Hello,

We rent out small drilling rigs and tool carriers. To build them on, we need a bare rubber track crawler chassis, 200 a year. Hirers drive over kerbs and rubble, get stones in the tracks, jet-wash everything and never grease anything. Our workshop sees a machine between hires. It must be able to change bearings, seals and brake linings one by one. A track has to go on and off on site with hand tools.

The load is 1,000 kg, engine included. It bolts down with four M16 bolts on a rectangle 1,355 mm long and 500 mm wide, all in one plane. Fully loaded, the machine should travel at 3 km/h, climb 20 degrees straight, and turn on the spot on level dry concrete. When the driver lets go of the controls, or the engine dies, it must stop and stay put on 20 degrees, with at least twice the holding force needed. We want hand controls and no electrics; we link them to our own driver's stand.

For our trailers the chassis may be 2,500 mm long, 1,600 mm wide and 700 mm high, and weigh 650 kg. We also work on lawns, so keep the mean ground pressure below 22 kPa. Leave at least 200 mm free under the belly between the tracks.

Our engine gives 15 kW at 2,100 rpm, weighs 100 kg and is up to 410 mm wide. It sits lengthwise at the rear, with its shaft 133 mm above its feet, which take M10 bolts in two rows 196 mm apart. Its adapter ring centres in a 196 mm bore, with eight M8 screws on a 213 mm circle. The flywheel drives through two 12 mm pins on a 150 mm circle. We fit the engine and any tanks and filters ourselves.

We know you as a welding and machine shop without presses for bending or stamping, so please design for that.

Regards,
Fleet engineering

# The design

## What the machine has to push, hold and survive

I size everything for the brief's limits: 650 + 1,000 kg, or 16.2 kN.

- **Ground pressure:** 16.2 kN at 22 kPa needs 0.74 m². With 1,450 mm on the ground, each track must be 254 mm wide. I take a 280 x 72 track with 66 links.
- **Turning on the spot:** with friction 0.9 and a 1,150 mm gauge, each track pulls 0.9 x 16.2 x 1,450 / (4 x 1,150) = 4.6 kN, plus 0.4 kN rolling drag. At the sprocket's 149 mm radius that is 745 N m.
- **Climbing 20 degrees:** 3.15 kN a side, or 470 N m. Turning sets the drive.
- **Cresting a kerb:** half the machine, 8.1 kN, rests on the middle of one side.

## Choices that fix the layout

| Question | Chosen | Rejected | Why it loses |
|---|---|---|---|
| Power to the tracks | Pump, with a hydraulic motor each side | Gearbox with steering clutches | One track cannot run backward against the other |
| Final drive | Own planetary drive with catalogue bearings and discs | Sealed travel motor | It is exchanged whole; the workshop wants single parts |
| Sprocket height | 415 mm, at the rear | In line with the road wheels, 190 mm | The 240 mm gear drum would hang 70 mm above the floor |
| Middle road wheels | Two on a rocker | All eight fixed | One axle would take the whole 8.1 kN on a kerb |
| Wheel bearings | Turning axle in a boss, a disc at each end | Fixed axle, bearings in each disc | Two sets of bearings and seals per axle instead of one |
| Track tension | Screw and caged spring | Grease ram | It needs a grease gun and a tight seal on site |

The gauge follows from the drives. Each reaches 408 mm inward from its track's middle, and the pump's bell housing between them is 230 mm across. At 1,150 mm, 52 mm stays free on each side of the bell. A gauge 100 mm narrower would leave 2 mm.

## From 15 kW to 900 N m at the sprocket

The pump has two outlets of 10 cm³, one for each 10 cm³ motor. At 2,100 rpm and 180 bar, they take 2 x 21 l/min x 180 / 600 = 12.6 kW, plus the pump's losses. At the 200 bar relief it is 14 kW, so a pump under 93 % efficient pulls the engine down, and needs a lower relief setting.

With 15 bar lost in valves and return, a motor gives 26 N m. Two planetary stages (sun 18, ring 90) make 6 x 6 = 36 to 1. At 85 % efficiency the sprocket gets 800 N m, and 900 N m at the 200 bar relief.

A 30 mm half shaft carries this through the hollow spindle: 16 x 900 / (π x 0.03³) = 170 MPa in shear. An abrupt stop on the brake, at up to 1,190 N m, makes it 225. The shaft is 42CrMo4, induction-hardened. The hub runs on two opposed 50 x 80 x 20 taper roller bearings. The sprocket's plane lies within the width of the inner one, so the track's pull does not overhang the pair. A metal face seal behind a labyrinth keeps slurry out.

The sprocket has 13 teeth. That number shares no factor with 66 links, so every tooth meets every link and wear spreads.

## A brake that closes by itself

The brake sits on the motor's side of the gears, where torque is 36 times smaller. Twelve springs press two wet discs with 2.3 kN. Four faces at friction 0.125 and 28.8 mm mean radius hold 33 N m, or 1,190 N m at the sprocket. The slope needs 412.

Oil lifts the piston. At full lift the springs push 2.9 kN on a 2,310 mm² step, so 12.5 bar plus seal friction is enough; the motor's shuttle supplies 30.

Each lever valve centres itself when released. The counterbalance valve then stops the motor, and the brake drains and closes. A dead engine ends the same way.

## Wheels, stones and kerbs

Each side has eight axles with 160 mm discs. The track's guide horns run between the discs. Axles turn in sealed 6205 bearings behind cassette seals, which bring their own hardened sleeves, so no lip wears the iron. The rocker swings 10 degrees each way and moves its wheels about 20 mm up or down. Its bronze bushes need workshop grease.

The idler slides 80 mm on a tube in a guide. Its spring is caged at 388 x 30 = 11.6 kN. Full pull in reverse puts about 11.4 kN on the idler, so on paper it yields only to a stone, a blow or an abrupt stop, by up to 15 mm.

## A frame without bends

The frame is sawn tube, flat plate and turned bosses. Each side beam is 80 x 40 x 5. On a kerb, the moment at the rocker's pivot is 4.05 kN x 0.68 m = 2.75 kN m, about 160 MPa at the pivot hole, and 320 in a 2 g landing. Both stay below S355's yield, the second by only a tenth. Fatigue at the boss's weld isn't shown and must be worked out before release; the remedy is a thicker beam wall. Solid saddles, butt-welded in, carry the lower flange round the rocker's bosses.

Two cross members stand 1,355 mm apart, under the payload's bolts. Welded sleeves keep those bolts from crushing the tubes. The rear member has a 6 mm wall because the drive brackets hang on it.

## Pieces, materials and processes

| Pieces | Material | Process and what it asks |
|---|---|---|
| Beams, cross members, guides, sliders | S355 | Sawn, beams notched for their bosses; vents in closed tubes |
| Roller posts, braces | S235 | Sawn; posts coped for their bosses |
| Drive brackets, gussets, fork and rocker plates | S355 | Laser-cut, flat |
| Pump base, valve shelves, caps, pads | S235 | Laser-cut, flat |
| Bearing and pivot bosses | S355 | Turned; seats bored after welding |
| Wheels, rollers, idlers, hubs, drive housings | Ductile iron | Sand-cast and turned; draft and even walls |
| Bell housing | Aluminium A356 | Sand-cast, turned |
| Sprockets | C45 | Laser-cut, bored, induction-hardened |
| Axles, brake pistons | C45 | Turned |
| Suns, planets, pinions | 16MnCr5 | Hobbed, case-hardened, ground |
| Ring gears, carriers | 42CrMo4 | Turned, broached |

At 200 chassis a year, sand patterns pay back on 32 road wheel discs each. Pressing tools are neither available nor needed. Tracks, pump, motors, valves, bearings, seals, discs and recoil springs are bought.

## Lines

Steel pipes of 12 x 1.5 join pump, valves and motors. Small hoses serve the brakes and leak oil. All of them join parts that stand still, so none needs slack. Suction and return end in capped unions for the customer's tank and filter.

## Building and mending it

1. Weld the side frames, bore their seats, join them, and paint.
2. Fit rockers, axles, bearings, seals and wheels.
3. Slide in each fork with its caged spring and idler.
4. Build the drives on the bench and bolt each into its bracket; add motors, valves, pump and pipes.
5. Back the forks off, lever the tracks on, and tension them.

With the track off, a worn sprocket comes off over the hub after six nuts, and the drive stays closed.

## Check against the brief

- **Payload and bolt pattern:** met; four pads in one plane, 328 mm up.
- **3 km/h:** to be tested. It is 3.3 without leakage, so about 8 % may leak.
- **20 degree climb:** met, 470 of 800 N m.
- **Turn on level concrete:** not yet shown. 745 of 800 N m leaves 7 % on an assumed friction, which must be measured. If it uses up that margin, the gauge must grow; the width limit leaves 170 mm. On a slope of about 8 degrees, a loaded turn reaches the relief.
- **Stop and hold:** holding met, 2.9 times the need; stopping on the slope to be tested.
- **Hand controls, no electrics:** met. The levers end only 472 mm above the floor, so they rely on the customer's linkage.
- **Length, width, height:** met, 2,273 (idler fully out), 1,430 and 605 mm, of 2,500, 1,600 and 700.
- **Mass:** to be weighed. The planned figure is 520 kg; piece by piece it comes nearer 585.
- **Ground pressure:** met, 19.9 of 22 kPa at the mass limit.
- **Belly clearance:** met, 238 mm, and about 215 under the payload's nuts, against 200.
- **Engine:** met; 460 mm of width, and the given bore, circles, feet and shaft height.
- **Kerbs, stones and jet-washing:** to be tested; seals, recoil and beams are meant for them, the last two with sums still open.
- **No greasing by hirers:** met for wheels and idlers; the workshop greases the two rocker pivots.
- **Parts changed singly:** met. The bearing bosses are welded on, though, so a ruined seat means re-boring.
- **Track change by hand:** to be tested. The slack is only just enough; if it fails, the fork needs more travel.
- **No presses:** met.

Four more margins are thin. With one front corner high, the idler guide's 4 mm floor sees an estimated 300 MPa. A 2 g blow puts about the same at the corner of the tube that ties the drive brackets together. At its stop, the recoil spring is 14.8 % short, where 15 % is allowed. It is caged only 2 % above the full pull in reverse. The first two recur on rubble: their fatigue must be worked out before release, and thicker walls chosen if need be. Strain gauges on the first frame should then check them. Spring tolerance and track tension can use up the other two, so the spring needs more preload and less recoil, or a larger size.

design.py (build123d, millimetres) builds the pieces and their assembly, and ends with product, the parts list, where each made piece names the folder of its shop programs. Its other words: bodies: what moves as one, the first standing still; joins: how the copies of a body hold; joints: a tree, each at 0 in the pose drawn; stops: copies that meet at the end of a range; couples: gears, screws, belts and cables; rolls: how it runs on the floor; springs: their two ends; cables: drawn only; order: each copy with the way it comes from, and how far; show: about six seconds of the product at work; along: threaded on before the wire is fixed; carries: the load of its use; yearly: how many are made in a year; spec: the ratings, loads, sizes and flows of such a product; drives: what moves each axis; tools: tool points with their payload. Part 1 of 4:

FILE: design.py
"""Rubber track crawler chassis. X runs forward from the rear road wheel, and the right track is at -Y.

Round pieces are built about Z. Wheels and drive parts measure Z outward from the middle of their track.
"""

import math

from build123d import *


GAUGE = 1150
SIDES = (-1, 1)
LEAD = 1  # lead-in chamfer
EDGE = 0.5  # broken edge
SLIP = 0.04  # clearance of a slip fit, off the shaft
TIGHT = 0.04  # interference of a press fit
BALL_FIT, SEAT_FIT = 0.015, 0.03  # a seat is so much under a ball bearing's turning outer ring (M7), and under a cup or dowel (P7)
END_FLOAT = 0.5  # the shoulders between two ball bearings stand so much closer than their clamped inner rings, so that the clamp passes by the balls
WELD_GAP = 0.2  # round a boss in its seat
SEAL_FIT = 0.1  # interference of a seal's sleeve or cone
FORK_PLAY = 0.25  # a side, between welded plates and what slides in between them; the bolt then draws them together

# Rubber track 280 x 72 x 66. Depths run outward from the path of the wheels.
TRACK_W, PITCH, LINKS = 280, 72, 66
PATH_W, CARCASS, EDGE_T, TRACK_T = 184, 28, 13, 55
LUG_TIP, LUG_FOOT, LUG_SHOULDER, LUG_DROP = 8, 48, 28, 4
WINDOW_W, WINDOW_L, WINDOW_FLARE = 32, 48, 6
BAR_D, BAR_PROUD = 20, 7
HORN_IN, HORN_OUT, HORN_H, HORN_L = 19, 47, 24, 28
CORD_DEPTH, BEDDING = 14, 0.5  # the steel cords, and how far the wheels bed in the rubber

# Road wheels and carrier rollers
WHEEL_D, WHEEL_IN, WHEEL_OUT = 160, 52, 90
WHEEL_Z = TRACK_T + WHEEL_D / 2 - BEDDING
WHEEL_STEP, CONTACT = 205, 1450
ROCKER_X, ROCKER_Z, ROCKER_ARM, ROCKER_SWING = 715, 190, 115, 10
FIXED_X = [k * WHEEL_STEP for k in range(3)] + [CONTACT - k * WHEEL_STEP for k in (2, 1, 0)]
SWUNG_X = [ROCKER_X - ROCKER_ARM, ROCKER_X + ROCKER_ARM]
RIM_T, WEB_T, WHEEL_HUB_D, RIBS, RIB_T = 6, 7, 68, 6, 7
WEB_RING_D, WEB_RING_W, WEB_RING_H = 108, 10, 3
END_RING_D, END_RING_H, END_RECESS_D = 76, 3, 48
CARRIER_D, CARRIER_OUT, CARRIER_X = 125, 80, (362, 918)
CARRIER_HUB_D, CARRIER_RECESS_D, CARRIER_CROWN = 60, 40, 76
BOSS_HALF, NOSE_Z, SEAL_W = 50, 41, 8
# bearing: bore, outside, width; seal: the nose that carries its sleeve; seat: the bore of a disc, which its nut clamps at face
ROAD = dict(bearing=(25, 52, 15), boss=65, tube_bore=45, collar=31, seal=35, seat=24, face=72, thread=20, end=104)
TOP = dict(bearing=(20, 42, 12), boss=52, tube_bore=36, collar=26, seal=28, seat=18, face=62, thread=16, end=88)
FINE, RELIEF_W, RELIEF_DEPTH = 1.5, 4, 1.2  # pitch and relief of the fine threads
SEAT_SHORT = 3  # a disc's seat ends so far inside it, so that the nut clamps the disc
WAIST_D, WAIST_BORE, WAIST_HALF, WAIST_WEB = 40, 33, 22, 3
SADDLE_D = 120  # solid, let into the beam where the rocker's waist rises
ROCKER_T, ROCKER_NOSE, ROCKER_TOE = 8, 30, 42
PIVOT_D, PIVOT_BUSH_D, PIVOT_BOSS_D, PIVOT_HALF, SLEEVE_HALF = 25, 30, 45, 36, 39
PIVOT_BOLT, PIVOT_BOLT_L, PIVOT_BOLT_HOLE, GREASE_BORE, GREASE_THREAD = 16, 120, 16.5, 4, 6
BUSH_FLANGE_D, BUSH_FLANGE_T, BUSH_L = 35, 2.5, 30
PIVOT_RING = (BUSH_FLANGE_D, 4)  # O-ring round each flange, against dirt
ROCKER_IN = SLEEVE_HALF + FORK_PLAY

# Frame. Tubes are width, height and wall
BEAM = (40, 80, 5)
CROSS = (70, 70, 4)
DRIVE_CROSS = (*CROSS[:2], 6)
TIE = (120, 60, 5)
POST = (50, 40, 3)
BRACE = (30, 30, 3)
NUT_POST = (40, 40, 5)
GUIDE = (70, 70, 4)
SLIDER = (60, 60, 4)
TUBE_CORNER = 1.5  # outer radius, in walls
BEAM_Z, BEAM_FROM, BEAM_TO, BEAM_MITRE = 198, -40, 1495, 25
DECK = BEAM_Z + BEAM[1] / 2
CROSS_Z, CROSS_TOP = DECK + CROSS[1] / 2, DECK + CROSS[1]
REAR_X, FRONT_X = 35, 1390
CAP_T, CAP_INSET = 4, 2
REAR_L, FRONT_L = GAUGE + BEAM[0] - 2 * CAP_T, GAUGE - GUIDE[0]
PLATE_T, STRAP_L, STRAP_W = 8, GAUGE + GUIDE[0] - 16, 60
GUSSET_L, GUSSET_H = 85, 55
KNEE_H = 75
BRACE_RUN = 128
PAYLOAD_HOLE, PAYLOAD_Y = 18, 250
PAYLOAD_PAD, PAYLOAD_Z = (44, 60), CROSS_TOP + 20  # four seats in one plane, above the pump base
SLEEVE_WALL, SLEEVE_BEVEL = 3, 2  # welded sleeves keep bolts and nuts from crushing the tubes
VENT_D = 4  # under each closed tube

# Idler and tensioner
IDLER_D, IDLER_Z, IDLER_W, IDLER_RIM, IDLER_WEB, IDLER_BEVEL = 230, 283, 30, 14, 12, 3
IDLER_HOLES, IDLER_HOLE_D, IDLER_HOLE_CIRCLE = 6, 38, 144
IDLER_HUB_D, IDLER_HUB_HALF, IDLER_LAND_D, IDLER_LAND_HALF = 82, 32, 55, 6
IDLER_BEARING, IDLER_SEAL = (30, 62, 16), (40, 62, 8)
IDLER_SHOULDER = IDLER_LAND_HALF - END_FLOAT / 2
IDLER_HEAD_D, IDLER_HEAD_T, IDLER_FLATS, IDLER_BOLT, IDLER_WASHER = 38, 8, 32, 12, (13, 40, 8)
STACK_HALF, FORK_T, FORK_NOSE, FORK_HEEL = 36, 12, 48, 74
FORK_IN = STACK_HALF + FORK_PLAY
BRIDGE_X, BRIDGE_T, BRIDGE_H = 1510, 15, 64  # it passes over the beam's nose with the slider on the guide's floor
NUT_POST_X, GUIDE_FROM, GUIDE_TO, SLIDER_L = 1130, 1198, 1470, 300
SLIDE_Z = DECK + GUIDE[1] / 2
TENSION_TRAVEL, RECOIL = 80, 15
ROD_D, ROD_L, ROD_PITCH, ROD_IN = 20, 240, 2.5, 20
# The tie bolt cages the spring at 11.6 kN, above the 11.4 kN that the drive's full pull in reverse puts on the idler; the rod alone sets the track's sag.
# At its stop the spring pushes with 17.5 kN, and is 14.8 % short of its free length, where 15 % is allowed.
SPRING_D, SPRING_BORE, SPRING_FREE, SPRING_L, SPRING_RATE = 50, 25, 305, 275, 388  # die spring in the sizes of ISO 10243
SEAT_W, SEAT_D, SEAT_L, SPIGOT_D, SPIGOT_L = 50, 66, 25, 24, 50
TIE_BOLT, TIE_BOLT_L, TIE_BOLT_IN, TIE_HEAD_ROOM_D = 12, 120, 33, 18.5

# Sprocket and hub
SPROCKET_X, SPROCKET_Z, TEETH, SPROCKET_T, SPROCKET_TIP_D = -205, 415, 13, 20, 306
SPROCKET_R = TEETH * PITCH / math.tau
TOOTH_SEAT_R, TOOTH_FLANK, TOOTH_TIP_R = 10.5, 40, 4
PILOT_D, PILOT_PLAY = 140, 0.2
STUDS, STUD_D, STUD_L, STUD_CIRCLE = 6, 14, 60, 175
HUB_FLANGE_D, HUB_BACK, HUB_END, BARREL_D = 205, -28, 115, 106
HUB_BOLTS, HUB_BOLT, HUB_BOLT_CIRCLE, HUB_RIB_D = 12, 8, 112, 20
CAP_D, CAP_FACE, CAP_BACK = 135, 127, 99
PLUG_D, PLUG_L, PLUG_HEAD_D, PLUG_HEAD_T, PLUG_RING_T = 42, 16, 49, 5, 2  # DIN 908 on a ring DIN 7603
HUB_BEARING, HUB_LAND_D, HUB_ROOM_D = (50, 80, 20), 70, 88
HUB_INNER, HUB_OUTER, SPINDLE_END, SPINDLE_BORE, SPINDLE_NECK_D, SPINDLE_ROOT_D = -14, 82, 97, 39, 60, 64
FACE_SEAL, FACE_SEAL_D, FACE_SEAL_Z = (67, 95, 25), 86, -24  # bore, seats and fitted width; outside and plane of its lapped faces
SEAL_RING_D, LABYRINTH_GAP = 124, 2  # the fixed ring runs in a recess of the hub
DRAFT = math.tan(math.radians(1.5))

# Drum and its two planetary stages
DRUM_D, DRUM_NOSE_D, DRUM_FRONT, DRUM_SHOULDER = 240, 200, -44, -58  # the horns pass it by 7 when the track has run fully inward
RING_FRONT, RING_BACK = -74, -142
DRUM_GROOVE_Z, DRUM_GROOVE_W, DRUM_GROOVE_DEPTH = -106, 6, 5
DRUM_BOLTS, DRUM_BOLT, DRUM_BOLT_CIRCLE, DRUM_BOLT_SEAT = 8, 10, 214, -65
DRUM_TURN = 180 / DRUM_BOLTS
DOWEL_D, DOWEL_L = 10, 80
OIL_PORTS, OIL_PLUG_D, OIL_PLUG_L, OIL_PLUG_SUNK = (-90, 0, 90), 12, 10, 7  # in the drum's groove: filler and level in front, and a drain for either hand
DRUM_RING = (192, 2)  # O-ring
MODULE, SUN, PLANET, RING, PLANETS = 2, 18, 36, 90, 3
PRESSURE_ANGLE, BACKLASH, GEAR_W = 20, 0.12, 20
STAGE = 1 + RING / SUN
ORBIT, PLANET_TURN = MODULE * (SUN + PLANET) / 2, 180 / SUN
CARRIER_PLATE_D, CARRIER_PLATE_T, GEAR_ROOM_D, GEAR_FLOOR = 146, 16, 156, -57
PLANET_ROOM_D, PLANET_ROOM_T = 187, 2  # beside the slow planets, which float by 1
STAGE_Z = (-74, -116)  # inner faces of the slow and the fast carrier
NEEDLES, END_PLAY = (20, 26, 20), 0.5
PIN_FOOT_D, PIN_HEAD_D, PIN_HEAD_T = 18, 32, 4.5  # the hard heads are the carriers' thrust faces
FLOAT_L, FLOAT_D = 3, 42  # splines end so far short, so that what floats stays out of the next stage's teeth
SHAFT_D, SHAFT_NOSE_D, SHAFT_TAPER, SHAFT_BLEND = 30, 27, 25, 10
SPLINE_MODULE, SPLINE_TEETH, SPLINE_L = 1.5, 23, 15
THRUST, THRUST_SUNK = (42, 66, 1.5), 1  # ISO 6525

BACK_D, BACK_RIM, PAD_D, PAD_Z = 244, -156, 186, -169
MOUNT_BOLTS, MOUNT_BOLT, MOUNT_CIRCLE = 8, 10, 157
BRAKE_D, BRAKE_END, BRAKE_FLOOR, BRAKE_STEP, BRAKE_THROAT = 136, -240, -163, -199, 43
INPUT_BEARING, INPUT_Z, CLIP_D, CLIP_W = (25, 47, 12), -159, 49.5, 1.85
NECK_D, STUB_D, STUB_END, KEY_W, KEY_L, KEY_DEPTH = 30, 20, -189, 6, 22, 3.5
BRAKE_HUB_AF, BRAKE_HUB_L = 36, 76
DISC_D, DISC_T, PLATE_D, BRAKE_PLATE_T, PEG_D, PEG_L, PEG_CIRCLE = 68, 3, 82, 2, 5, 30, 75
DISCS, PEG_SUNK = 2, 4
PISTON_NOSE_D, PISTON_D, PISTON_BORE, PISTON_STEP, PISTON_LIFT, PISTON_PLAY = 84, 100, 46, -206, 2, 0.1
PISTON_Z = BRAKE_FLOOR - DISCS * (DISC_T + BRAKE_PLATE_T)
PISTON_CORD = 3
BRAKE_SPRINGS, BRAKE_SPRING_CIRCLE, BRAKE_SPRING_D, BRAKE_WIRE, BRAKE_SPRING_L, BRAKE_SPRING_FREE = 12, 64, 13, 2.2, 28, 36
BRAKE_PORT_Z, PORT_THREAD = -204, 10
LID_T, LID_BORE, LID_BOLTS, LID_BOLT, LID_CIRCLE, LID_SPIGOT = 20, 46, 4, 8, 118, 9
MOTOR_Z = BRAKE_END - LID_T
MOTOR_PILOT, MOTOR_SPIGOT, MOTOR_BOLT, MOTOR_CIRCLE = 80, 7, 8, 100  # ISO 3019-2 80 B4
MOTOR_GROOVE_Z = 3
MOTOR_FLANGE, MOTOR_FLANGE_T, MOTOR_D, MOTOR_L, MOTOR_SHAFT_L = 92, 14, 70, 80, 48
BLOCK, MOTOR_PORT_R, NIPPLE_L, PORT_PITCH = (72, 54, 68), 40, 18, 40
WORK_PORT_Z, LEAK_PORT_Z, RELEASE_PORT_Z = -114, -63, -35

# Drive brackets, pump, valves and ports. The engine goes on the bell's mouth by its own adapter ring, and has 460 of width above the pump base.
BRACKET_T, BRACKET_NOSE, BRACKET_TOP, BRACKET_HEEL = 20, 96, 456, 72
BRACKET_WINDOW, BRACKET_WINDOW_AT = (56, 60), (150, -55)
BRACKET_Y = GAUGE / 2 + PAD_Z - BRACKET_T
STIFFENER_W, STIFFENER_H = 55, 175
SHELF_FROM, SHELF_KNEE, SHELF_W = -175, -60, 130
BASE_FROM, BASE_TO, BASE_W, BASE_T = -295, 60, 300, 12
GUARD_FROM, GUARD_W = -390, 200  # the base's tongue meets a wall before the pump can
BAY_X, BAY_WINDOW, FOOT_Y, FOOT_SLOT = -75, 120, 98, (120, 11)
BASE_TOP = CROSS_TOP + BASE_T
PUMP_Z, BELL_X, BELL_D, BELL_L, BELL_WALL, BELL_FLOOR = 453, -270, 230, 100, 7, 14
BELL_LIP, BELL_LIP_T, BELL_BORE, ENGINE_BOLTS, ENGINE_BOLT, ENGINE_CIRCLE = 196, 16, 70, 8, 8, 213
BELL_BACK_D, BELL_SPIGOT, BELL_LUG_D, BELL_LUG_ANGLE = 214, 5, 22, 30
COVER, COVER_Z, COVER_Y, COVER_BOLT, COVER_PITCH, COVER_HOLE_D = (58, 44, 4), 38, 109, 8, 40, 22
STAND_T, STAND_D, STAND_GUSSET_Y = 15, 216, 98
PUMP_X = BELL_X - STAND_T
PUMP_PILOT, PUMP_SPIGOT, PUMP_BOLT, PUMP_CIRCLE, PUMP_FLANGE, PUMP_FLANGE_T = 100, 9, 10, 125, 118, 12  # ISO 3019-2 100 B4
PUMP_D, PUMP_L, PUMP_NECK_D, PUMP_NECK_L = 210, 93, 90, 16
PUMP_SHAFT_D, PUMP_SHAFT_L, PUMP_COLLAR_D, PUMP_COLLAR_L, PUMP_KEY = 25, 70, 30, 10, (8, 50)
COUPLING_D, COUPLING_L, COUPLING_SPIGOT_D, COUPLING_SCREW, COUPLING_WASHER = 50, 97, 44, 10, (10.5, 28, 4)
DRIVE_BAR_W, DRIVE_BAR_T, DRIVE_BOSS_D, DRIVE_BAR_TURN, DRIVE_PIN_CIRCLE, DRIVE_BUSH = 40, 20, 76, -50, 150, (12, 26, 20)
VALVE, VALVE_CAP, VALVE_FOOT = (80, 80, 60), (44, 36, 46), (80, 128, 10)
VALVE_X, VALVE_Z, VALVE_SCREW, VALVE_HOLES = -338, 282, 8, [(-31, -53), (31, 53)]
VALVE_Y = GAUGE / 2 + MOTOR_Z + WORK_PORT_Z
VALVE_INLET = (-PORT_PITCH / 2, PORT_PITCH / 2)
LEVER_Z, LEVER_L, LEVER_D, LEVER_HUB, LEVER_KNOB_D, LEVER_SWING = 26, 150, 10, (24, 16), 28, 12
PORT_X, PORT_Y, PORT_STEP, PORT_BAR_Z = -183, 250, 97, 469
PORT_BAR_L, PORT_BAR_W, PORT_BAR_T, PILLAR_D, FITTING_THREAD = 236, 36, 10, 20, 16
TAIL_D, TAIL_L, ELBOW_H, ELBOW_ARM = 14, 12, 17, 20
PILLARS = [(75, 25), (105, 25)]  # from the bar's middle, ahead of the drive's mounting screws

# Standard fasteners by thread: pitch, clearance hole, across flats, bolt head, nut, washer's outside and thickness
METRIC = {
    8: (1.25, 9, 13, 5.3, 6.8, 16, 1.6),
    10: (1.5, 11, 16, 6.4, 8.4, 20, 2),
    12: (1.75, 13.5, 18, 7.5, 10.8, 24, 2.5),
    14: (2, 15.5, 21, 8.8, 12.8, 28, 2.5),
    16: (2, 17.5, 24, 10, 14.8, 30, 3),
    20: (2.5, 22, 30, 12.5, 18, 37, 3),
}
CLEAR = {d: row[1] for d, row in METRIC.items()}
WASHER_T = {d: row[6] for d, row in METRIC.items()}


def polar(radius, degrees, centre=(0, 0)):
    return centre[0] + radius * math.cos(math.radians(degrees)), centre[1] + radius * math.sin(math.radians(degrees))


def track_runs(idler_x):
    """The cords' way, clockwise from the sprocket: each wheel's centre and radius, where the wrap begins and how far it turns, and the straight after it."""
    wheels = [
        ((SPROCKET_X, SPROCKET_Z), SPROCKET_R),
        ((idler_x, IDLER_Z), IDLER_D / 2 + BAR_PROUD + CORD_DEPTH - BEDDING),
        ((CONTACT, WHEEL_Z), WHEEL_D / 2 + CORD_DEPTH - BEDDING),
        ((0, WHEEL_Z), WHEEL_D / 2 + CORD_DEPTH - BEDDING),
    ]
    spans = []
    for (a, ra), (b, rb) in zip(wheels, wheels[1:] + wheels[:1]):
        apart = math.dist(a, b)
        spans.append((math.degrees(math.atan2(b[1] - a[1], b[0] - a[0]) + math.acos((ra - rb) / apart)), math.sqrt(apart**2 - (ra - rb) ** 2)))
    return [(centre, r, spans[k - 1][0], (spans[k - 1][0] - spans[k][0]) % 360, spans[k][1]) for k, (centre, r) in enumerate(wheels)]


def idler_place():
    """Where the idler stands when the track is taut."""
    near, far = CONTACT, 2 * CONTACT
    while far - near > 1e-6:
        x = (near + far) / 2
        slack = LINKS * PITCH - sum(r * math.radians(wrap) + straight for _, r, _, wrap, straight in track_runs(x))
        near, far = (x, far) if slack > 0 else (near, x)
    return near


IDLER_X = idler_place()
RUNS = track_runs(IDLER_X)
TOP_RUN = RUNS[1][2]
CARRIER_Z = [SPROCKET_Z + (SPROCKET_R - CORD_DEPTH + BEDDING - CARRIER_D / 2 - (x - SPROCKET_X) * math.cos(math.radians(TOP_RUN))) / math.sin(math.radians(TOP_RUN)) for x in CARRIER_X]


def on_track(way):
    """The place on the wheels' path at that length of cord after the sprocket's top: X along the track, Z outward."""
    way = (way + SPROCKET_R * math.radians((RUNS[0][2] - 90) % 360)) % (LINKS * PITCH)
    for centre, r, begin, wrap, straight in RUNS:
        turned_by = min(math.degrees(way / r), wrap)
        way -= r * math.radians(turned_by)
        if way <= straight:
            x, z = polar(way, begin - turned_by - 90, polar(r - CORD_DEPTH, begin - turned_by, centre))
            return Pos(x, 0, z) * Rot(0, 90 - begin + turned_by, 0)
        way -= straight


def bevel(a, b, size=LEAD):
    return a, b, "chamfer", size


def blend(a, b, radius):
    return a, b, "fillet", radius


def outline(corners, plane=Plane.XZ):
    """A closed sketch through plain, bevelled and blended corners; on XZ it is the half section of a round piece."""
    points = [corner[:2] for corner in corners]
    if sum(a[0] * b[1] - b[0] * a[1] for a, b in zip(points, points[1:] + points[:1])) < 0:
        points.reverse()
    with BuildSketch(plane) as sketch:
        Polygon(*points, align=None)
        for a, b, how, size in (corner for corner in corners if len(corner) > 2):
            vertex = min(sketch.vertices(), key=lambda v: math.hypot(v.X - a, v.Y - b))
            chamfer(vertex, size) if how == "chamfer" else fillet(vertex, size)
    return sketch.sketch


def mirrored(half):
    """The corners of a half, followed by their images in the second coordinate."""
    return half + [(corner[0], -corner[1], *corner[2:]) for corner in half[::-1]]


def tube_section(size, plane=Plane.XY):
    width, height, wall = size
    with BuildSketch(plane) as sketch:
        RectangleRounded(width, height, TUBE_CORNER * wall)
        RectangleRounded(width - 2 * wall, height - 2 * wall, (TUBE_CORNER - 1) * wall, mode=Mode.SUBTRACT)
    return sketch.sketch


def tangent(point, radius, hand, centre=(0, 0)):
    """Where a line from the point touches the circle, on the left (1) or right (-1) as seen from its centre."""
    way = math.atan2(point[1] - centre[1], point[0] - centre[0]) + hand * math.acos(radius / math.dist(point, centre))
    return polar(radius, math.degrees(way), centre)


def flank(module, teeth, radii, thinner):
    """Radius and half angle along one involute flank of a tooth that is thinner by so much at its pitch circle."""
    alpha, pitch_r = math.radians(PRESSURE_ANGLE), module * teeth / 2
    involute = lambda angle: math.tan(angle) - angle
    half = (math.pi * module / 2 - thinner) / (2 * pitch_r) + involute(alpha)
    return [(r, math.degrees(half - involute(math.acos(min(pitch_r * math.cos(alpha) / r, 1))))) for r in radii]


def gear_section(module, teeth, z):
    """Outer teeth, one of them on +X."""
    pitch_r = module * teeth / 2
    root, tip = pitch_r - 1.25 * module, pitch_r + module
    base = max(pitch_r * math.cos(math.radians(PRESSURE_ANGLE)), root + 0.3 * module)
    foot, *face = flank(module, teeth, (root, base, (base + tip) / 2, tip), BACKLASH)
    with BuildSketch(Plane.XY.offset(z)) as sketch:
        with BuildLine():
            for k in range(teeth):
                middle, following = 360 * k / teeth, 360 * (k + 1) / teeth
                for hand in (-1, 1):
                    Line(*(polar(r, middle + hand * a) for r, a in (foot, face[0])))
                    ThreePointArc(*(polar(r, middle + hand * a) for r, a in face))
                RadiusArc(polar(tip, middle - face[-1][1]), polar(tip, middle + face[-1][1]), -tip)
                RadiusArc(polar(root, middle + foot[1]), polar(root, following - foot[1]), -root)
        make_face()
    return sketch.sketch


def broach_outline(module, teeth, turn=0, heights=(-0.7, -0.35, 0, 0.4, 0.8, 1.2)):
    """The hole with inner teeth that takes such a gear: a gap on +X, then turned; heights are in modules from the pitch circle."""
    side = flank(module, teeth, [module * (teeth / 2 + height) for height in heights], -BACKLASH / 2)
    gap = [(r, -a) for r, a in side] + side[::-1]
    return [polar(r, turn + 360 * k / teeth + a) for k in range(teeth) for r, a in gap]


def bolt_circle(diameter, count, turn=0):
    return [polar(diameter / 2, turn + 360 * k / count) for k in range(count)]


def drilled(d, depth, z, way):
    """A blind hole with its drill's point, from the face at z along way (1 or -1)."""
    with BuildPart() as hole:
        revolve(outline([(0, z), (d / 2, z), (d / 2, z + way * depth), (0, z + way * (depth + 0.18 * d))]), Axis.Z)
    return hole.part


def tapped(d, depth, z, way, pitch=None):
    """A blind thread; its core hole goes three pitches deeper."""
    pitch = pitch or METRIC[d][0]
    core, end = (d - pitch) / 2, depth + 3 * pitch
    with BuildPart() as hole:
        revolve(outline([(0, z), (d / 2, z), (d / 2, z + way * depth), (core, z + way * depth), (core, z + way * end), (0, z + way * (end + 0.36 * core))]), Axis.Z)
    return hole.part


# The track


def track_loop(section):
    """A section (across, depth) swept once round the wheels."""
    with BuildPart() as loop:
        for centre, r, begin, wrap, straight in RUNS:
            for angle in (begin, begin - wrap):
                x, z = polar(r - CORD_DEPTH, angle, centre)
                ahead = polar(1, angle - 90)
                face = outline(section, Plane((x, 0, z), x_dir=(0, 1, 0), z_dir=(ahead[0], 0, ahead[1])))
                if angle == begin:
                    revolve(face, Axis((centre[0], 0, centre[1]), (0, 1, 0)), wrap)
                else:
                    extrude(face, straight)
    return loop.part


def track_lug():
    with BuildPart() as lug:
        with BuildSketch(Plane.XZ):
            with BuildLine():
                foot, tip = (LUG_FOOT / 2, CARCASS - 4), (LUG_TIP / 2, TRACK_T)
                RadiusArc(foot, tip, LUG_FOOT)
                Line(tip, (0, TRACK_T))
                mirror(about=Plane.YZ)
                Line(foot, (-foot[0], foot[1]))
            make_face()
        extrude(amount=TRACK_W / 2, both=True)
        crown = [(TRACK_W / 2, 0), (TRACK_W / 2, TRACK_T - LUG_DROP), (TRACK_W / 2 - LUG_SHOULDER, TRACK_T)]
        extrude(outline(crown + [(-y, z) for y, z in crown[::-1]], Plane.YZ), LUG_FOOT, both=True, mode=Mode.INTERSECT)
    return lug.part


def track_core():
    """What shows of a forged core: the bar that the sprocket pushes, and two guide horns."""
    middle = BAR_D / 2 - BAR_PROUD
    with BuildPart() as core:
        with Locations((0, 0, middle)):
            Cylinder(BAR_D / 2, 2 * HORN_IN + 8, rotation=(90, 0, 0))
        for hand in SIDES:
            with BuildSketch(Plane.XY.offset(middle + 1)):
                with Locations((0, hand * (HORN_IN + HORN_OUT) / 2)):
                    Rectangle(HORN_L, HORN_OUT - HORN_IN)
            with BuildSketch(Plane.XY.offset(-HORN_H)):
                with Locations((0, hand * (HORN_IN + 10))):
                    Rectangle(HORN_L - 8, 12)
            loft(ruled=True)
    return core.part


def track_window():
    """Between two cores; it flares up the flanks of both lugs."""
    half = [(WINDOW_L / 2, -HORN_H), (WINDOW_L / 2, CARCASS), (WINDOW_L / 2 + WINDOW_FLARE, TRACK_T)]
    with BuildPart() as window:
        extrude(outline(half + [(-x, z) for x, z in half[::-1]]), WINDOW_W / 2, both=True)
    return window.part


def make_track():
    """Bought whole; the cores' wings and the steel cords lie in the rubber."""
    half = [(PATH_W / 2, 0), (PATH_W / 2 + 7, 8), (TRACK_W / 2, CARCASS - EDGE_T), (TRACK_W / 2, CARCASS)]
    links = [on_track(k * PITCH) for k in range(LINKS)]
    with BuildPart() as track:
        add(track_loop(half + [(-y, z) for y, z in half[::-1]]))
        with Locations(links):
            add(track_lug())
        with Locations([on_track((k + 0.5) * PITCH) for k in range(LINKS)]):
            add(track_window(), mode=Mode.SUBTRACT)
        with Locations(links):
            add(track_core())
    return track.part


# The welded frame

STOP_R = WAIST_D / 2 + 4
ARM_R = math.hypot(ROCKER_ARM, ROCKER_Z - WHEEL_Z)
ARM_UP = ROCKER_SWING - math.degrees(math.atan2(ROCKER_Z - WHEEL_Z, ROCKER_ARM))
STOP_X, STOP_Z = polar(STOP_R - WAIST_D / 2, ARM_UP - 90, polar(ARM_R, ARM_UP))
SADDLE_X, SADDLE_Z, SADDLE_T = [ROCKER_X + s * STOP_X for s in SIDES], ROCKER_Z + STOP_Z, BEAM[0] / 2
SADDLE_FOOT, SADDLE_BEVEL = BEAM_Z - BEAM[1] / 2 - SADDLE_Z, BEAM[2]
# Seats of the fixed bosses, then those of the saddles: x, z from the beam's middle line, diameter
BEAM_NOTCHES = [(x, WHEEL_Z - BEAM_Z, ROAD["boss"] + WELD_GAP) for x in FIXED_X] + [(x, SADDLE_Z - BEAM_Z, SADDLE_D + WELD_GAP) for x in SADDLE_X]
BRACE_FOOT = POST[0] / 2 + BRACE_RUN
# Posts and braces vent into the beam, and each length of the beam downward: x, and the face
BEAM_VENTS = [(x - s * step, 1) for s, x in zip(SIDES, CARRIER_X) for step in (0, BRACE_FOOT)] + [(x, -1) for x in (WHEEL_STEP / 2, ROCKER_X, CONTACT - WHEEL_STEP / 2)]
POST_L = [z - DECK - 12 for z in CARRIER_Z]


def make_beam():
    lean = BEAM[1] / 2 * math.tan(math.radians(BEAM_MITRE))
    with BuildPart() as beam:
        extrude(tube_section(BEAM, Plane.YZ.offset(BEAM_FROM - BEAM[1])), BEAM_TO - BEAM_FROM + 2 * BEAM[1])
        ends = [(BEAM_FROM - 2 * lean, -BEAM[1]), (BEAM_TO + 2 * lean, -BEAM[1]), (BEAM_TO - 2 * lean, BEAM[1]), (BEAM_FROM + 2 * lean, BEAM[1])]
        extrude(outline(ends), BEAM[0], both=True, mode=Mode.INTERSECT)
        with BuildSketch(Plane.XZ):
            for x, z, d in [*BEAM_NOTCHES, (ROCKER_X, ROCKER_Z - BEAM_Z, PIVOT_BOSS_D + WELD_GAP)]:
                with Locations((x, z)):
                    Circle(d / 2)
        extrude(amount=BEAM[0], both=True, mode=Mode.SUBTRACT)
        with Locations([(x, 0, face * BEAM[1] / 2) for x, face in BEAM_VENTS]):
            Cylinder(VENT_D / 2, 3 * BEAM[2], mode=Mode.SUBTRACT)
    return beam.part


def make_saddle():
    # Two back to back close the beam, carry its lower flange round the rocker's waist, and stop the rocker.
    # Rim and corners are bevelled as deep as the beam's wall, for a butt weld right through it
    r = SADDLE_D / 2
    corner = math.sqrt(r**2 - SADDLE_FOOT**2) - SADDLE_BEVEL
    with BuildPart() as saddle:
        revolve(outline([(STOP_R, 0), (r, 0), bevel(r, SADDLE_T, SADDLE_BEVEL), (STOP_R, SADDLE_T)]), Axis.Z)
        above = [(corner, SADDLE_FOOT), (corner + r, SADDLE_FOOT + r), (-corner - r, SADDLE_FOOT + r), (-corner, SADDLE_FOOT)]
        extrude(outline(above, Plane.XY), SADDLE_T, mode=Mode.INTERSECT)
    return saddle.part


def cap(length, width):
    """Closes a tube's end, set in from its outside to leave room for the weld."""
    with BuildPart() as plate:
        with BuildSketch():
            RectangleRounded(length - 2 * CAP_INSET, width - 2 * CAP_INSET, 5)
        extrude(amount=CAP_T)
    return plate.part


def make_beam_cap():
    return cap(round(BEAM[1] / math.cos(math.radians(BEAM_MITRE))), BEAM[0])


def make_cross_cap():
    return cap(*CROSS[:2])


PAYLOAD_SLEEVE_D, POST_SLEEVE_D = PAYLOAD_HOLE + 2 * SLEEVE_WALL, ROD_D + 1 + 2 * SLEEVE_WALL


def cross_tube(size, length, holes=()):
    with BuildPart() as tube:
        extrude(tube_section(size, Plane.XZ), length / 2, both=True)
        for y in holes:
            with Locations((0, y, 0)):
                Hole((PAYLOAD_SLEEVE_D + WELD_GAP) / 2)
        with Locations((0, 0, -size[1] / 2)):
            Cylinder(VENT_D / 2, 3 * size[2], mode=Mode.SUBTRACT)
    return tube.part


def crush_sleeve(outside, length):
    """Bevelled for the welds, which are dressed flush."""
    r, bore = outside / 2, outside / 2 - SLEEVE_WALL
    with BuildPart() as tube:
        revolve(outline([(bore, 0), bevel(r, 0, SLEEVE_BEVEL), bevel(r, length, SLEEVE_BEVEL), (bore, length)]), Axis.Z)
    return tube.part


def make_payload_sleeve():
    return crush_sleeve(PAYLOAD_SLEEVE_D, CROSS[1])


def make_rear_cross_member():
    return cross_tube(DRIVE_CROSS, REAR_L, (-PAYLOAD_Y, PAYLOAD_Y))


def make_front_cross_member():
    return cross_tube(CROSS, FRONT_L, (-PAYLOAD_Y, PAYLOAD_Y))


def make_drive_tie():
    return cross_tube(TIE, 2 * BRACKET_Y)


def make_front_strap():
    with BuildPart() as strap:
        with BuildSketch():
            RectangleRounded(STRAP_W, STRAP_L, 2)
            with Locations((0, -PAYLOAD_Y), (0, PAYLOAD_Y)):
                Circle(PAYLOAD_HOLE / 2, mode=Mode.SUBTRACT)
        extrude(amount=PLATE_T)
    return strap.part


def payload_pad(z):
    """Stands on z, over a sleeve."""
    with BuildPart() as pad:
        with BuildSketch():
            RectangleRounded(*PAYLOAD_PAD, 6)
        extrude(amount=PAYLOAD_Z - z)
        Hole(PAYLOAD_HOLE / 2)
    return pad.part


def make_rear_pad():
    return payload_pad(CROSS_TOP)


def make_front_pad():
    return payload_pad(CROSS_TOP + PLATE_T)


def gusset(height):
    with BuildPart() as plate:
        extrude(outline([bevel(0, 0, 8), (GUSSET_L, 0), (GUSSET_L, 4), (4, height), (0, height)], Plane.XY), PLATE_T)
    return plate.part


def make_gusset():
    return gusset(GUSSET_H)


def make_knee_gusset():
    # Under the front cross member's rear wall; it leads the frame's twist into the beam's web, past the guide's thin floor
    return gusset(KNEE_H)


def post(which):
    """Coped at the top for the carrier roller's boss."""
    with BuildPart() as tube:
        extrude(tube_section(POST), POST_L[which])
        with Locations((0, 0, CARRIER_Z[which] - DECK)):
            Cylinder((TOP["boss"] + WELD_GAP) / 2, 2 * POST[1], rotation=(90, 0, 0), mode=Mode.SUBTRACT)
    return tube.part


def make_rear_post():
    return post(0)


def make_front_post():
    return post(1)


BRACE_L = BRACE_RUN * math.sqrt(2)


def make_brace():
    size = BRACE[1]
    with BuildPart() as brace:
        extrude(tube_section(BRACE, Plane.YZ), BRACE_L, both=True)
        ends = [(-BRACE_L / 2 + size, -size), (BRACE_L / 2 - size, -size), (BRACE_L / 2 + size, size), (-BRACE_L / 2 - size, size)]
        extrude(outline(ends), size, both=True, mode=Mode.INTERSECT)
    return brace.part


def make_nut_post():
    with BuildPart() as tube:
        extrude(tube_section(NUT_POST), GUIDE[1])
        with Locations(Plane.YZ * Pos(0, SLIDE_Z - DECK)):
            Hole((POST_SLEEVE_D + WELD_GAP) / 2)
    return tube.part


def make_post_sleeve():
    return crush_sleeve(POST_SLEEVE_D, NUT_POST[0])


def make_guide():
    with BuildPart() as tube:
        extrude(tube_section(GUIDE, Plane.YZ), GUIDE_TO - GUIDE_FROM)
    return tube.part


def boss_shoulder(kit):
    return NOSE_Z - kit["bearing"][2] - END_FLOAT / 2


def boss_seats(kit):
    """The bore of a boss from its mouth to the bearing's shoulder."""
    seat = kit["bearing"][1] / 2  # J7: the outer ring stands still under its load
    return [(seat, boss_shoulder(kit)), bevel(seat, BOSS_HALF), bevel(kit["boss"] / 2, BOSS_HALF)]


def boss(kit):
    with BuildPart() as tube:
        revolve(outline(mirrored([(kit["tube_bore"] / 2, boss_shoulder(kit)), *boss_seats(kit)])), Axis.Z)
    return tube.part


def make_axle_boss():
    return boss(ROAD)


def make_carrier_boss():
    return boss(TOP)


PIVOT_SEAT_D = PIVOT_BUSH_D - SEAT_FIT


def make_pivot_boss():
    with BuildPart() as tube:
        revolve(outline(mirrored([bevel(PIVOT_SEAT_D / 2, PIVOT_HALF, EDGE), bevel(PIVOT_BOSS_D / 2, PIVOT_HALF, EDGE)])), Axis.Z)
    return tube.part


MOUNT_HOLES = bolt_circle(MOUNT_CIRCLE, MOUNT_BOLTS, 180 / MOUNT_BOLTS)


def make_drive_bracket():
    """About the sprocket's axis; its front edge meets the rear cross member."""
    front, foot = REAR_X - CROSS[0] / 2 - SPROCKET_X, DECK - SPROCKET_Z
    heel, top = (-BRACKET_HEEL, foot), (front, BRACKET_TOP - SPROCKET_Z)
    with BuildPart() as bracket:
        with BuildSketch():
            with BuildLine():
                upper, lower = tangent(top, BRACKET_NOSE, 1), tangent(heel, BRACKET_NOSE, -1)
                Polyline(lower, heel, (front, foot), top, upper)
                ThreePointArc(upper, (-BRACKET_NOSE, 0), lower)
            make_face()
            with Locations(BRACKET_WINDOW_AT):
                RectangleRounded(*BRACKET_WINDOW, 10, mode=Mode.SUBTRACT)
        extrude(amount=BRACKET_T)
        Hole(PILOT_D / 2)
        chamfer(bracket.edges().filter_by(GeomType.CIRCLE).filter_by(lambda e: abs(e.radius - PILOT_D / 2) < 0.01), EDGE)
        with Locations(MOUNT_HOLES):
            Hole(CLEAR[MOUNT_BOLT] / 2)
    return bracket.part


def make_stiffener():
    with BuildPart() as plate:
        extrude(outline([(0, 0), (STIFFENER_W, 0), blend(STIFFENER_W, STIFFENER_H, 6), (0, STIFFENER_H)], Plane.XY), PLATE_T)
    return plate.part


def make_drive_shelf():
    # Lies on the tie and braces the bracket along its edge on Y = 0, as far as the stiffener
    front = REAR_X - CROSS[0] / 2 - PLATE_T
    with BuildPart() as plate:
        extrude(outline([(SHELF_FROM, 0), bevel(front, 0, 8), (front, -STIFFENER_W), (SHELF_KNEE, -SHELF_W), (SHELF_FROM, -SHELF_W)], Plane.XY), PLATE_T)
    return plate.part


def make_valve_shelf():
    # About the valve's middle; it stands out behind the tie
    front, back, half = SPROCKET_X - TIE[0] / 2 - VALVE_X, -VALVE_FOOT[0] / 2 - 4, VALVE_FOOT[1] / 2 + 4
    with BuildPart() as plate:
        extrude(outline(mirrored([(front, half), blend(back, half, 8)]), Plane.XY), PLATE_T)
        with Locations(VALVE_HOLES):
            Hole(VALVE_SCREW / 2)
    return plate.part


def make_pump_base():
    half = [blend(BASE_TO, BASE_W / 2, 10), blend(BASE_FROM, BASE_W / 2, 10), blend(BASE_FROM, GUARD_W / 2, 10), blend(GUARD_FROM, GUARD_W / 2, 20)]
    with BuildPart() as plate:
        with BuildSketch():
            add(outline(mirrored(half), Plane.XY))
            with Locations((BAY_X, 0)):
                RectangleRounded(BAY_WINDOW, BAY_WINDOW, 20, mode=Mode.SUBTRACT)  # lets dirt fall through
            with Locations([(BAY_X, s * FOOT_Y) for s in SIDES]):
                SlotOverall(*FOOT_SLOT, mode=Mode.SUBTRACT)  # for the engine's feet
        extrude(amount=BASE_T)
    return plate.part


PUMP_HOLES = bolt_circle(PUMP_CIRCLE, 4, 45)


def make_pump_stand():
    foot = BASE_TOP - PUMP_Z
    with BuildPart() as stand:
        with BuildSketch():
            Circle(STAND_D / 2)
            with Locations((0, foot / 2)):
                Rectangle(STAND_D, -foot)
        extrude(amount=STAND_T)
        Hole(PUMP_PILOT / 2)
        chamfer(stand.edges().filter_by(GeomType.CIRCLE).filter_by(lambda e: abs(e.radius - PUMP_PILOT / 2) < 0.01), EDGE)
        with Locations(PUMP_HOLES):
            Hole(CLEAR[PUMP_BOLT] / 2)
    return stand.part


PILLAR_L, PILLAR_SCREW, PILLAR_TAP = PORT_BAR_Z - CROSS_TOP - PLATE_T, 8, 18


def make_port_pillar():
    with BuildPart() as pillar:
        revolve(outline([(0, 0), bevel(PILLAR_D / 2, 0), bevel(PILLAR_D / 2, PILLAR_L, EDGE), (0, PILLAR_L)]), Axis.Z)
        add(tapped(PILLAR_SCREW, PILLAR_TAP, PILLAR_L, -1), mode=Mode.SUBTRACT)
    return pillar.part


# Road wheels, carrier rollers and rocker


def disc_nose(kit):
    """From the bore over the nose, which carries the seal's sleeve and clamps the bearing, to the disc's back."""
    return [bevel(kit["seat"] / 2, NOSE_Z, EDGE), bevel(kit["seal"] / 2, NOSE_Z), (kit["seal"] / 2, WHEEL_IN)]


def wheel_rib():
    sections = []
    for r, top in ((WHEEL_HUB_D / 2 - 4, ROAD["face"] - 3), (WHEEL_D / 2 - RIM_T + 2, WHEEL_OUT - 2)):
        root = WHEEL_IN + WEB_T - 1
        tip = RIB_T / 2 - (top - root) * DRAFT * 1.5
        sections.append(outline([(-RIB_T / 2, root), (RIB_T / 2, root), (tip, top), (-tip, top)], Plane.YZ.offset(r)))
    with BuildPart() as rib:
        loft(sections, ruled=True)
    return rib.part


def make_road_wheel():
    rim, hub, web, ring = WHEEL_D / 2, WHEEL_HUB_D / 2, WHEEL_IN + WEB_T, WEB_RING_D / 2
    section = [
        *disc_nose(ROAD), bevel(rim, WHEEL_IN, 1.5), bevel(rim, WHEEL_OUT, 1.5), (rim - RIM_T, WHEEL_OUT),
        blend(rim - RIM_T - 1.5, web, 4), blend(hub + 1, web, 4), (hub, ROAD["face"]), bevel(ROAD["seat"] / 2, ROAD["face"], EDGE),
    ]
    with BuildPart() as wheel:
        revolve(outline(section), Axis.Z)
        with PolarLocations(0, RIBS):
            add(wheel_rib())
        flanks = wheel.faces().filter_by(GeomType.BSPLINE).filter_by(lambda face: abs(face.normal_at().Z) < 0.3)
        fillet([edge for face in flanks for edge in face.edges() if edge in wheel.edges(Select.NEW)], 3)
        revolve(outline([(ring - WEB_RING_W / 2, web), (ring + WEB_RING_W / 2, web), blend(ring, web + WEB_RING_H + 1, 3)]), Axis.Z)
    return wheel.part


def make_end_wheel():
    rim, ring, web, crown = WHEEL_D / 2, END_RING_D / 2, WHEEL_OUT - WEB_T, WHEEL_OUT + END_RING_H
    section = [
        *disc_nose(ROAD), (ring - 5, WHEEL_IN), blend(ring - 3, web, 5), blend(rim - RIM_T - 3, web, 5), (rim - RIM_T - 1, WHEEL_IN),  # hollow back
        bevel(rim, WHEEL_IN, 1.5), bevel(rim, WHEEL_OUT, 2), (ring, WHEEL_OUT), bevel(ring, crown), bevel(END_RECESS_D / 2, crown),
        (END_RECESS_D / 2, ROAD["face"]), bevel(ROAD["seat"] / 2, ROAD["face"], EDGE),
    ]
    with BuildPart() as wheel:
        revolve(outline(section), Axis.Z)
    return wheel.part


def make_carrier_roller():
    rim, hub, web, crown = CARRIER_D / 2, CARRIER_HUB_D / 2, WHEEL_IN + WEB_T, CARRIER_CROWN
    section = [
        *disc_nose(TOP), bevel(rim, WHEEL_IN, 1.5), bevel(rim, CARRIER_OUT, 1.5), (rim - RIM_T - 1, CARRIER_OUT), blend(rim - RIM_T - 3, web, 5),
        blend(hub + 1, web, 5), (hub, crown), bevel(CARRIER_RECESS_D / 2, crown), (CARRIER_RECESS_D / 2, TOP["face"]), bevel(TOP["seat"] / 2, TOP["face"], EDGE),
    ]
    with BuildPart() as roller:
        revolve(outline(section), Axis.Z)
    return roller.part


def axle(kit):
    """Collar between the bearings, then at each end the bearing's seat, the disc's seat, a relief and the thread."""
    bore, _, width = kit["bearing"]
    seat, thread, shoulder = (kit["seat"] - SLIP) / 2, kit["thread"] / 2, kit["face"] - SEAT_SHORT
    half = [
        bevel(kit["collar"] / 2, NOSE_Z - width, EDGE), (bore / 2, NOSE_Z - width), (bore / 2, NOSE_Z - 1.5), (seat, NOSE_Z - EDGE), bevel(seat, shoulder, EDGE),
        (thread - RELIEF_DEPTH, shoulder), (thread - RELIEF_DEPTH, shoulder + RELIEF_W), (thread, shoulder + RELIEF_W),
        bevel(thread, kit["end"], RELIEF_DEPTH), (0, kit["end"]),
    ]
    with BuildPart() as shaft:
        revolve(outline(mirrored(half)), Axis.Z)
    return shaft.part


def make_wheel_axle():
    return axle(ROAD)


def make_carrier_axle():
    return axle(TOP)


def make_rocker_boss():
    """Waisted, so that it can rise into the beam's notch."""
    floor = WAIST_HALF + WAIST_WEB
    half = [
        (WAIST_BORE / 2, floor), (ROAD["tube_bore"] / 2, floor), (ROAD["tube_bore"] / 2, boss_shoulder(ROAD)), *boss_seats(ROAD),
        (ROAD["boss"] / 2, WAIST_HALF), (WAIST_D / 2, WAIST_HALF),
    ]
    with BuildPart() as tube:
        revolve(outline(mirrored(half)), Axis.Z)
    return tube.part


def rocker_back(face):
    """The edges of a rocker plate's face from toe to toe, over the pivot."""
    drop = WHEEL_Z - ROCKER_Z
    on_back = lambda p: p.Y > drop + 1 and math.hypot(abs(p.X) - ROCKER_ARM, p.Y - drop) > ROCKER_TOE - 1
    return [edge for edge in face.outer_wire().edges() if on_back(edge @ 0.5)]


def make_rocker_plate():
    """About the pivot; it sits on the two bosses, and the lead-in on z = 0 looks toward the beam."""
    drop = WHEEL_Z - ROCKER_Z
    with BuildPart() as plate:
        with BuildSketch():
            with BuildLine():
                slope = math.degrees(math.atan2(drop, ROCKER_ARM) + math.acos((ROCKER_NOSE - ROCKER_TOE) / ARM_R))
                toe = polar(ROCKER_TOE, slope, (ROCKER_ARM, drop))
                RadiusArc((0, ROCKER_NOSE), polar(ROCKER_NOSE, slope), ROCKER_NOSE)
                Line(polar(ROCKER_NOSE, slope), toe)
                RadiusArc(toe, (ROCKER_ARM + ROCKER_TOE, drop), ROCKER_TOE)
                Line((ROCKER_ARM + ROCKER_TOE, drop), (0, drop))
                mirror(about=Plane.YZ)
            make_face()
            with Locations((-ROCKER_ARM, drop), (ROCKER_ARM, drop)):
                Circle((ROAD["boss"] + WELD_GAP) / 2, mode=Mode.SUBTRACT)
            Circle(PIVOT_BOLT_HOLE / 2, mode=Mode.SUBTRACT)
        extrude(amount=ROCKER_T)
        chamfer(rocker_back(plate.faces().sort_by(Axis.Z)[0]), LEAD)
    return plate.part


def make_pivot_sleeve():
    # Its cross hole leads the bolt's grease to the room between the bushes
    with BuildPart() as sleeve:
        revolve(outline(mirrored([bevel(PIVOT_BOLT_HOLE / 2, SLEEVE_HALF, EDGE), bevel(PIVOT_D / 2 - SLIP, SLEEVE_HALF)])), Axis.Z)
        with Locations(Plane.XZ):
            Hole(GREASE_BORE / 2)
    return sleeve.part


# Idler, fork and tensioner


def make_idler():
    rim, hub, seat = IDLER_D / 2, IDLER_HUB_D / 2, (IDLER_BEARING[1] - BALL_FIT) / 2
    half = [
        (IDLER_LAND_D / 2, IDLER_SHOULDER), (seat, IDLER_SHOULDER), bevel(seat, IDLER_HUB_HALF), (hub - 1, IDLER_HUB_HALF), blend(hub, IDLER_WEB / 2, 5),
        blend(rim - IDLER_RIM - 1, IDLER_WEB / 2, 5), (rim - IDLER_RIM, IDLER_W / 2), bevel(rim, IDLER_W / 2, IDLER_BEVEL),
    ]
    with BuildPart() as idler:
        revolve(outline(mirrored(half)), Axis.Z)
        with PolarLocations(IDLER_HOLE_CIRCLE / 2, IDLER_HOLES):
            Hole(IDLER_HOLE_D / 2)
    return idler.part


FORK_OUT = FORK_IN + FORK_T
IDLER_TAP = 24


def make_idler_axle():
    r, head = (IDLER_BEARING[0] - SLIP / 2) / 2, -FORK_OUT - IDLER_HEAD_T
    with BuildPart() as pin:
        revolve(outline([(0, head), bevel(IDLER_HEAD_D / 2, head), (IDLER_HEAD_D / 2, -FORK_OUT), (r, -FORK_OUT), bevel(r, FORK_OUT - 1), (0, FORK_OUT - 1)]), Axis.Z)
        with Locations([(0, s * (IDLER_FLATS + IDLER_HEAD_D) / 2, head) for s in SIDES]):
            Box(IDLER_HEAD_D, IDLER_HEAD_D, 2 * IDLER_HEAD_T, mode=Mode.SUBTRACT)
        add(tapped(IDLER_BOLT, IDLER_TAP, FORK_OUT - 1, -1), mode=Mode.SUBTRACT)
    return pin.part


SPACER_BORE, SPACER_COLLAR_D, SPACER_COLLAR_HALF = IDLER_BEARING[0] + 0.3, IDLER_LAND_D - 1, 3


def make_idler_spacer():
    # Its collar centres it in the idler until the axle's lead-in picks it up
    r = IDLER_SEAL[0] / 2
    half = [bevel(SPACER_BORE / 2, IDLER_LAND_HALF), bevel(r, IDLER_LAND_HALF, EDGE), (r, SPACER_COLLAR_HALF), bevel(SPACER_COLLAR_D / 2, SPACER_COLLAR_HALF)]
    with BuildPart() as ring:
        revolve(outline(mirrored(half)), Axis.Z)
    return ring.part


def make_seal_sleeve():
    bore, outside, length = SPACER_BORE / 2, IDLER_SEAL[0] / 2, STACK_HALF - IDLER_LAND_HALF - IDLER_BEARING[2]
    with BuildPart() as ring:
        revolve(outline([bevel(bore, 0, EDGE), bevel(outside, 0), bevel(outside, length), bevel(bore, length, EDGE)]), Axis.Z)
    return ring.part


def make_idler_washer():
    return sleeve(*IDLER_WASHER)


def fork_rim(face):
    """The outer edges of a fork plate's face, without its heel."""
    return face.outer_wire().edges().sort_by(Axis.X)[1:]


def make_fork_plate():
    """About the idler's axle."""
    back, middle = BRIDGE_X - IDLER_X, SLIDE_Z - IDLER_Z
    low, high = (back, middle - FORK_HEEL / 2), (back, middle + FORK_HEEL / 2)
    with BuildPart() as plate:
        with BuildSketch():
            with BuildLine():
                upper, lower = tangent(high, FORK_NOSE, -1), tangent(low, FORK_NOSE, 1)
                Polyline(upper, high, low, lower)
                ThreePointArc(lower, (FORK_NOSE, 0), upper)
            make_face()
            Circle((IDLER_BEARING[0] + 0.4) / 2, mode=Mode.SUBTRACT)
        extrude(amount=FORK_T)
        chamfer([edge for face in plate.faces().filter_by(Axis.Z) for edge in fork_rim(face)], LEAD)
    return plate.part

def make_fork_bridge():
    with BuildPart() as plate:
        with BuildSketch():
            Rectangle(2 * FORK_IN, BRIDGE_H)
            Circle((SPIGOT_D + WELD_GAP) / 2, mode=Mode.SUBTRACT)
        extrude(amount=BRIDGE_T)
    return plate.part


def make_slider():
    with BuildPart() as tube:
        extrude(tube_section(SLIDER, Plane.YZ), SLIDER_L)
    return tube.part


SEAT_TAP, SPIGOT_TAP = ROD_IN + 3, TIE_BOLT_IN + 4
SPRING_PIN_OUT, SPRING_PIN_IN = SPRING_L - RECOIL - SPIGOT_L, BRIDGE_T - 4
TIE_HEAD_Z = SPIGOT_L - TIE_BOLT_IN + TIE_BOLT_L - SPRING_L


def make_spring_pin():
    # Welded in the bridge. It guides the spring, holds the tie bolt's head, which slides in it, and ends the recoil on the seat's spigot
    r, bore, room = SPIGOT_D / 2, CLEAR[TIE_BOLT] / 2, TIE_HEAD_ROOM_D / 2
    section = [(bore, -SPRING_PIN_OUT), bevel(r, -SPRING_PIN_OUT), bevel(r, SPRING_PIN_IN), bevel(room, SPRING_PIN_IN, EDGE), (room, TIE_HEAD_Z), (bore, TIE_HEAD_Z)]
    with BuildPart() as pin:
        revolve(outline(section), Axis.Z)
    return pin.part


def make_spring_seat():
    # Its square keeps the rod from turning; its spigot centres the spring and takes the tie bolt
    r, spigot = SEAT_D / 2, SPIGOT_D / 2
    with BuildPart() as seat:
        revolve(outline([(0, -SEAT_L), bevel(r, -SEAT_L), bevel(r, 0), (spigot, 0), bevel(spigot, SPIGOT_L), (0, SPIGOT_L)]), Axis.Z)
        Box(SEAT_W, SEAT_W, 2 * (SEAT_L + SPIGOT_L), mode=Mode.INTERSECT)
        add(tapped(ROD_D, SEAT_TAP, -SEAT_L, 1), mode=Mode.SUBTRACT)
        add(tapped(TIE_BOLT, SPIGOT_TAP, SPIGOT_L, -1), mode=Mode.SUBTRACT)
        Hole((TIE_BOLT - METRIC[TIE_BOLT][0]) / 2)
    return seat.part


# The track drive

BAR_R = SPROCKET_R - CORD_DEPTH + BAR_D / 2 - BAR_PROUD
STUD_HOLES = bolt_circle(STUD_CIRCLE, STUDS)
HUB_HOLES = bolt_circle(HUB_BOLT_CIRCLE, HUB_BOLTS)
DRUM_HOLES = bolt_circle(DRUM_BOLT_CIRCLE, DRUM_BOLTS, DRUM_TURN)
DOWEL_HOLES = bolt_circle(DRUM_BOLT_CIRCLE, 2, 2 * DRUM_TURN)
PLANET_HOLES = bolt_circle(2 * ORBIT, PLANETS, PLANET_TURN)
PEG_HOLES = bolt_circle(PEG_CIRCLE, 2, 90)
SPRING_HOLES = bolt_circle(BRAKE_SPRING_CIRCLE, BRAKE_SPRINGS)
LID_HOLES = bolt_circle(LID_CIRCLE, LID_BOLTS)
MOTOR_HOLES = bolt_circle(MOTOR_CIRCLE, 4, 45)
HUB_TAP, DOWEL_DEPTH, MOUNT_TAP, LID_TAP, MOTOR_TAP = 20, 7, 18, 18, 13
DRUM_GROOVE = (DRUM_RING[0] / 2, DRUM_RING[0] / 2 + 1.4 * DRUM_RING[1], 0.75 * DRUM_RING[1])  # inner and outer radius, depth


def make_sprocket():
    """A seat for a core's bar lies on +Y."""
    with BuildPart() as sprocket:
        with BuildSketch() as teeth:
            Circle(SPROCKET_TIP_D / 2)
            with BuildSketch(mode=Mode.PRIVATE) as gap:
                with BuildLine():
                    seat = polar(TOOTH_SEAT_R, 90 + TOOTH_FLANK, (BAR_R, 0))
                    mouth = polar(3 * TOOTH_SEAT_R, TOOTH_FLANK, seat)
                    ThreePointArc(seat, (BAR_R - TOOTH_SEAT_R, 0), (seat[0], -seat[1]))
                    Polyline(seat, mouth, (mouth[0], -mouth[1]), (seat[0], -seat[1]))
                make_face()
            with PolarLocations(0, TEETH, 90):
                add(gap.sketch, mode=Mode.SUBTRACT)
            fillet([v for v in teeth.vertices() if math.hypot(v.X, v.Y) > SPROCKET_TIP_D / 2 - 0.1], TOOTH_TIP_R)
        extrude(amount=SPROCKET_T / 2, both=True)
        Hole(PILOT_D / 2)
        with Locations(STUD_HOLES):
            Hole(CLEAR[STUD_D] / 2)
    return sprocket.part


def hub_rib():
    length = HUB_END - SPROCKET_T / 2
    with BuildPart() as rib:
        with Locations((HUB_BOLT_CIRCLE / 2, 0, SPROCKET_T / 2)):
            Cone(HUB_RIB_D / 2 + 2, HUB_RIB_D / 2, length, align=(Align.CENTER, Align.CENTER, Align.MIN))
    return rib.part


HUB_ROOM = [blend(HUB_ROOM_D / 2, HUB_OUTER - HUB_BEARING[2] - 15, 6), blend(HUB_ROOM_D / 2, HUB_INNER + HUB_BEARING[2] + 15, 6)]  # cored oil room


def make_hub():
    face, pilot, cup = SPROCKET_T / 2, (PILOT_D - PILOT_PLAY) / 2, (HUB_BEARING[1] - SEAT_FIT) / 2
    inner, outer, land = HUB_INNER + HUB_BEARING[2], HUB_OUTER - HUB_BEARING[2], HUB_LAND_D / 2
    recess, mouth, floor = (SEAL_RING_D + LABYRINTH_GAP) / 2, FACE_SEAL_Z + LABYRINTH_GAP / 2, FACE_SEAL_Z + FACE_SEAL[2] / 2
    section = [
        bevel(recess, HUB_BACK), bevel(HUB_FLANGE_D / 2, HUB_BACK), bevel(HUB_FLANGE_D / 2, -face), (pilot, -face), bevel(pilot, face),
        (BARREL_D / 2 + 2, face), (BARREL_D / 2, HUB_END), bevel(cup, HUB_END), (cup, outer), (land, outer), (land, outer - 6), *HUB_ROOM, (land, inner + 6), (land, inner),
        (cup, inner), bevel(cup, floor, EDGE), (FACE_SEAL[1] / 2, floor), bevel(FACE_SEAL[1] / 2, mouth), (recess, mouth),
    ]
    with BuildPart() as hub:
        revolve(outline(section), Axis.Z)
        with PolarLocations(0, HUB_BOLTS):
            add(hub_rib())
        with Locations(HUB_HOLES):
            add(tapped(HUB_BOLT, HUB_TAP, HUB_END, -1), mode=Mode.SUBTRACT)
        with Locations(STUD_HOLES):
            Hole(STUD_D / 2)
    return hub.part


SEAL_FLOOR, SEAL_RING_BORE = FACE_SEAL_Z - FACE_SEAL[2] / 2, SPINDLE_ROOT_D - 2 * TIGHT


def make_seal_ring():
    # Pressed on the spindle's root with sealant; it holds the fixed half of the face seal, and is half of the labyrinth
    r, bore, seat, mouth = SEAL_RING_D / 2, SEAL_RING_BORE / 2, FACE_SEAL[1] / 2, FACE_SEAL_Z - LABYRINTH_GAP / 2
    section = [bevel(bore, DRUM_FRONT, 2), bevel(r, DRUM_FRONT), bevel(r, mouth, EDGE), bevel(seat, mouth), (seat, SEAL_FLOOR), (bore, SEAL_FLOOR)]
    with BuildPart() as ring:
        revolve(outline(section), Axis.Z)
    return ring.part


CAP_RING, CAP_GROOVE_Z = (75, 3), 106  # O-ring in the flange's spigot
CAP_GROOVE_D, RING_GROOVE_W = HUB_BEARING[1] - 1.6 * CAP_RING[1], 4
SPLINE_TOP = CAP_BACK + SPLINE_L - 2
SPLINE_HOLE = broach_outline(SPLINE_MODULE, SPLINE_TEETH)
PLUG_RELIEF_D, PLUG_RELIEF_W = PLUG_D + 0.5, 4


def make_drive_flange():
    spigot, bore = (HUB_BEARING[1] - 3 * SLIP) / 2, SPLINE_MODULE * (SPLINE_TEETH - 2) / 2
    groove = (CAP_GROOVE_Z - RING_GROOVE_W / 2, CAP_GROOVE_Z + RING_GROOVE_W / 2)
    section = [
        (bore, CAP_BACK), bevel(spigot, CAP_BACK), (spigot, groove[0]), (CAP_GROOVE_D / 2, groove[0]), (CAP_GROOVE_D / 2, groove[1]), (spigot, groove[1]),
        (spigot, HUB_END), (CAP_D / 2, HUB_END), bevel(CAP_D / 2, CAP_FACE, 1.5), bevel(PLUG_D / 2, CAP_FACE, EDGE), (PLUG_D / 2, SPLINE_TOP + PLUG_RELIEF_W),
        (PLUG_RELIEF_D / 2, SPLINE_TOP + PLUG_RELIEF_W), (PLUG_RELIEF_D / 2, SPLINE_TOP), (bore, SPLINE_TOP),
    ]
    with BuildPart() as flange:
        revolve(outline(section), Axis.Z)
        extrude(outline(SPLINE_HOLE, Plane.XY), CAP_FACE, mode=Mode.SUBTRACT)
        with Locations(HUB_HOLES):
            Hole(CLEAR[HUB_BOLT] / 2)
    return flange.part
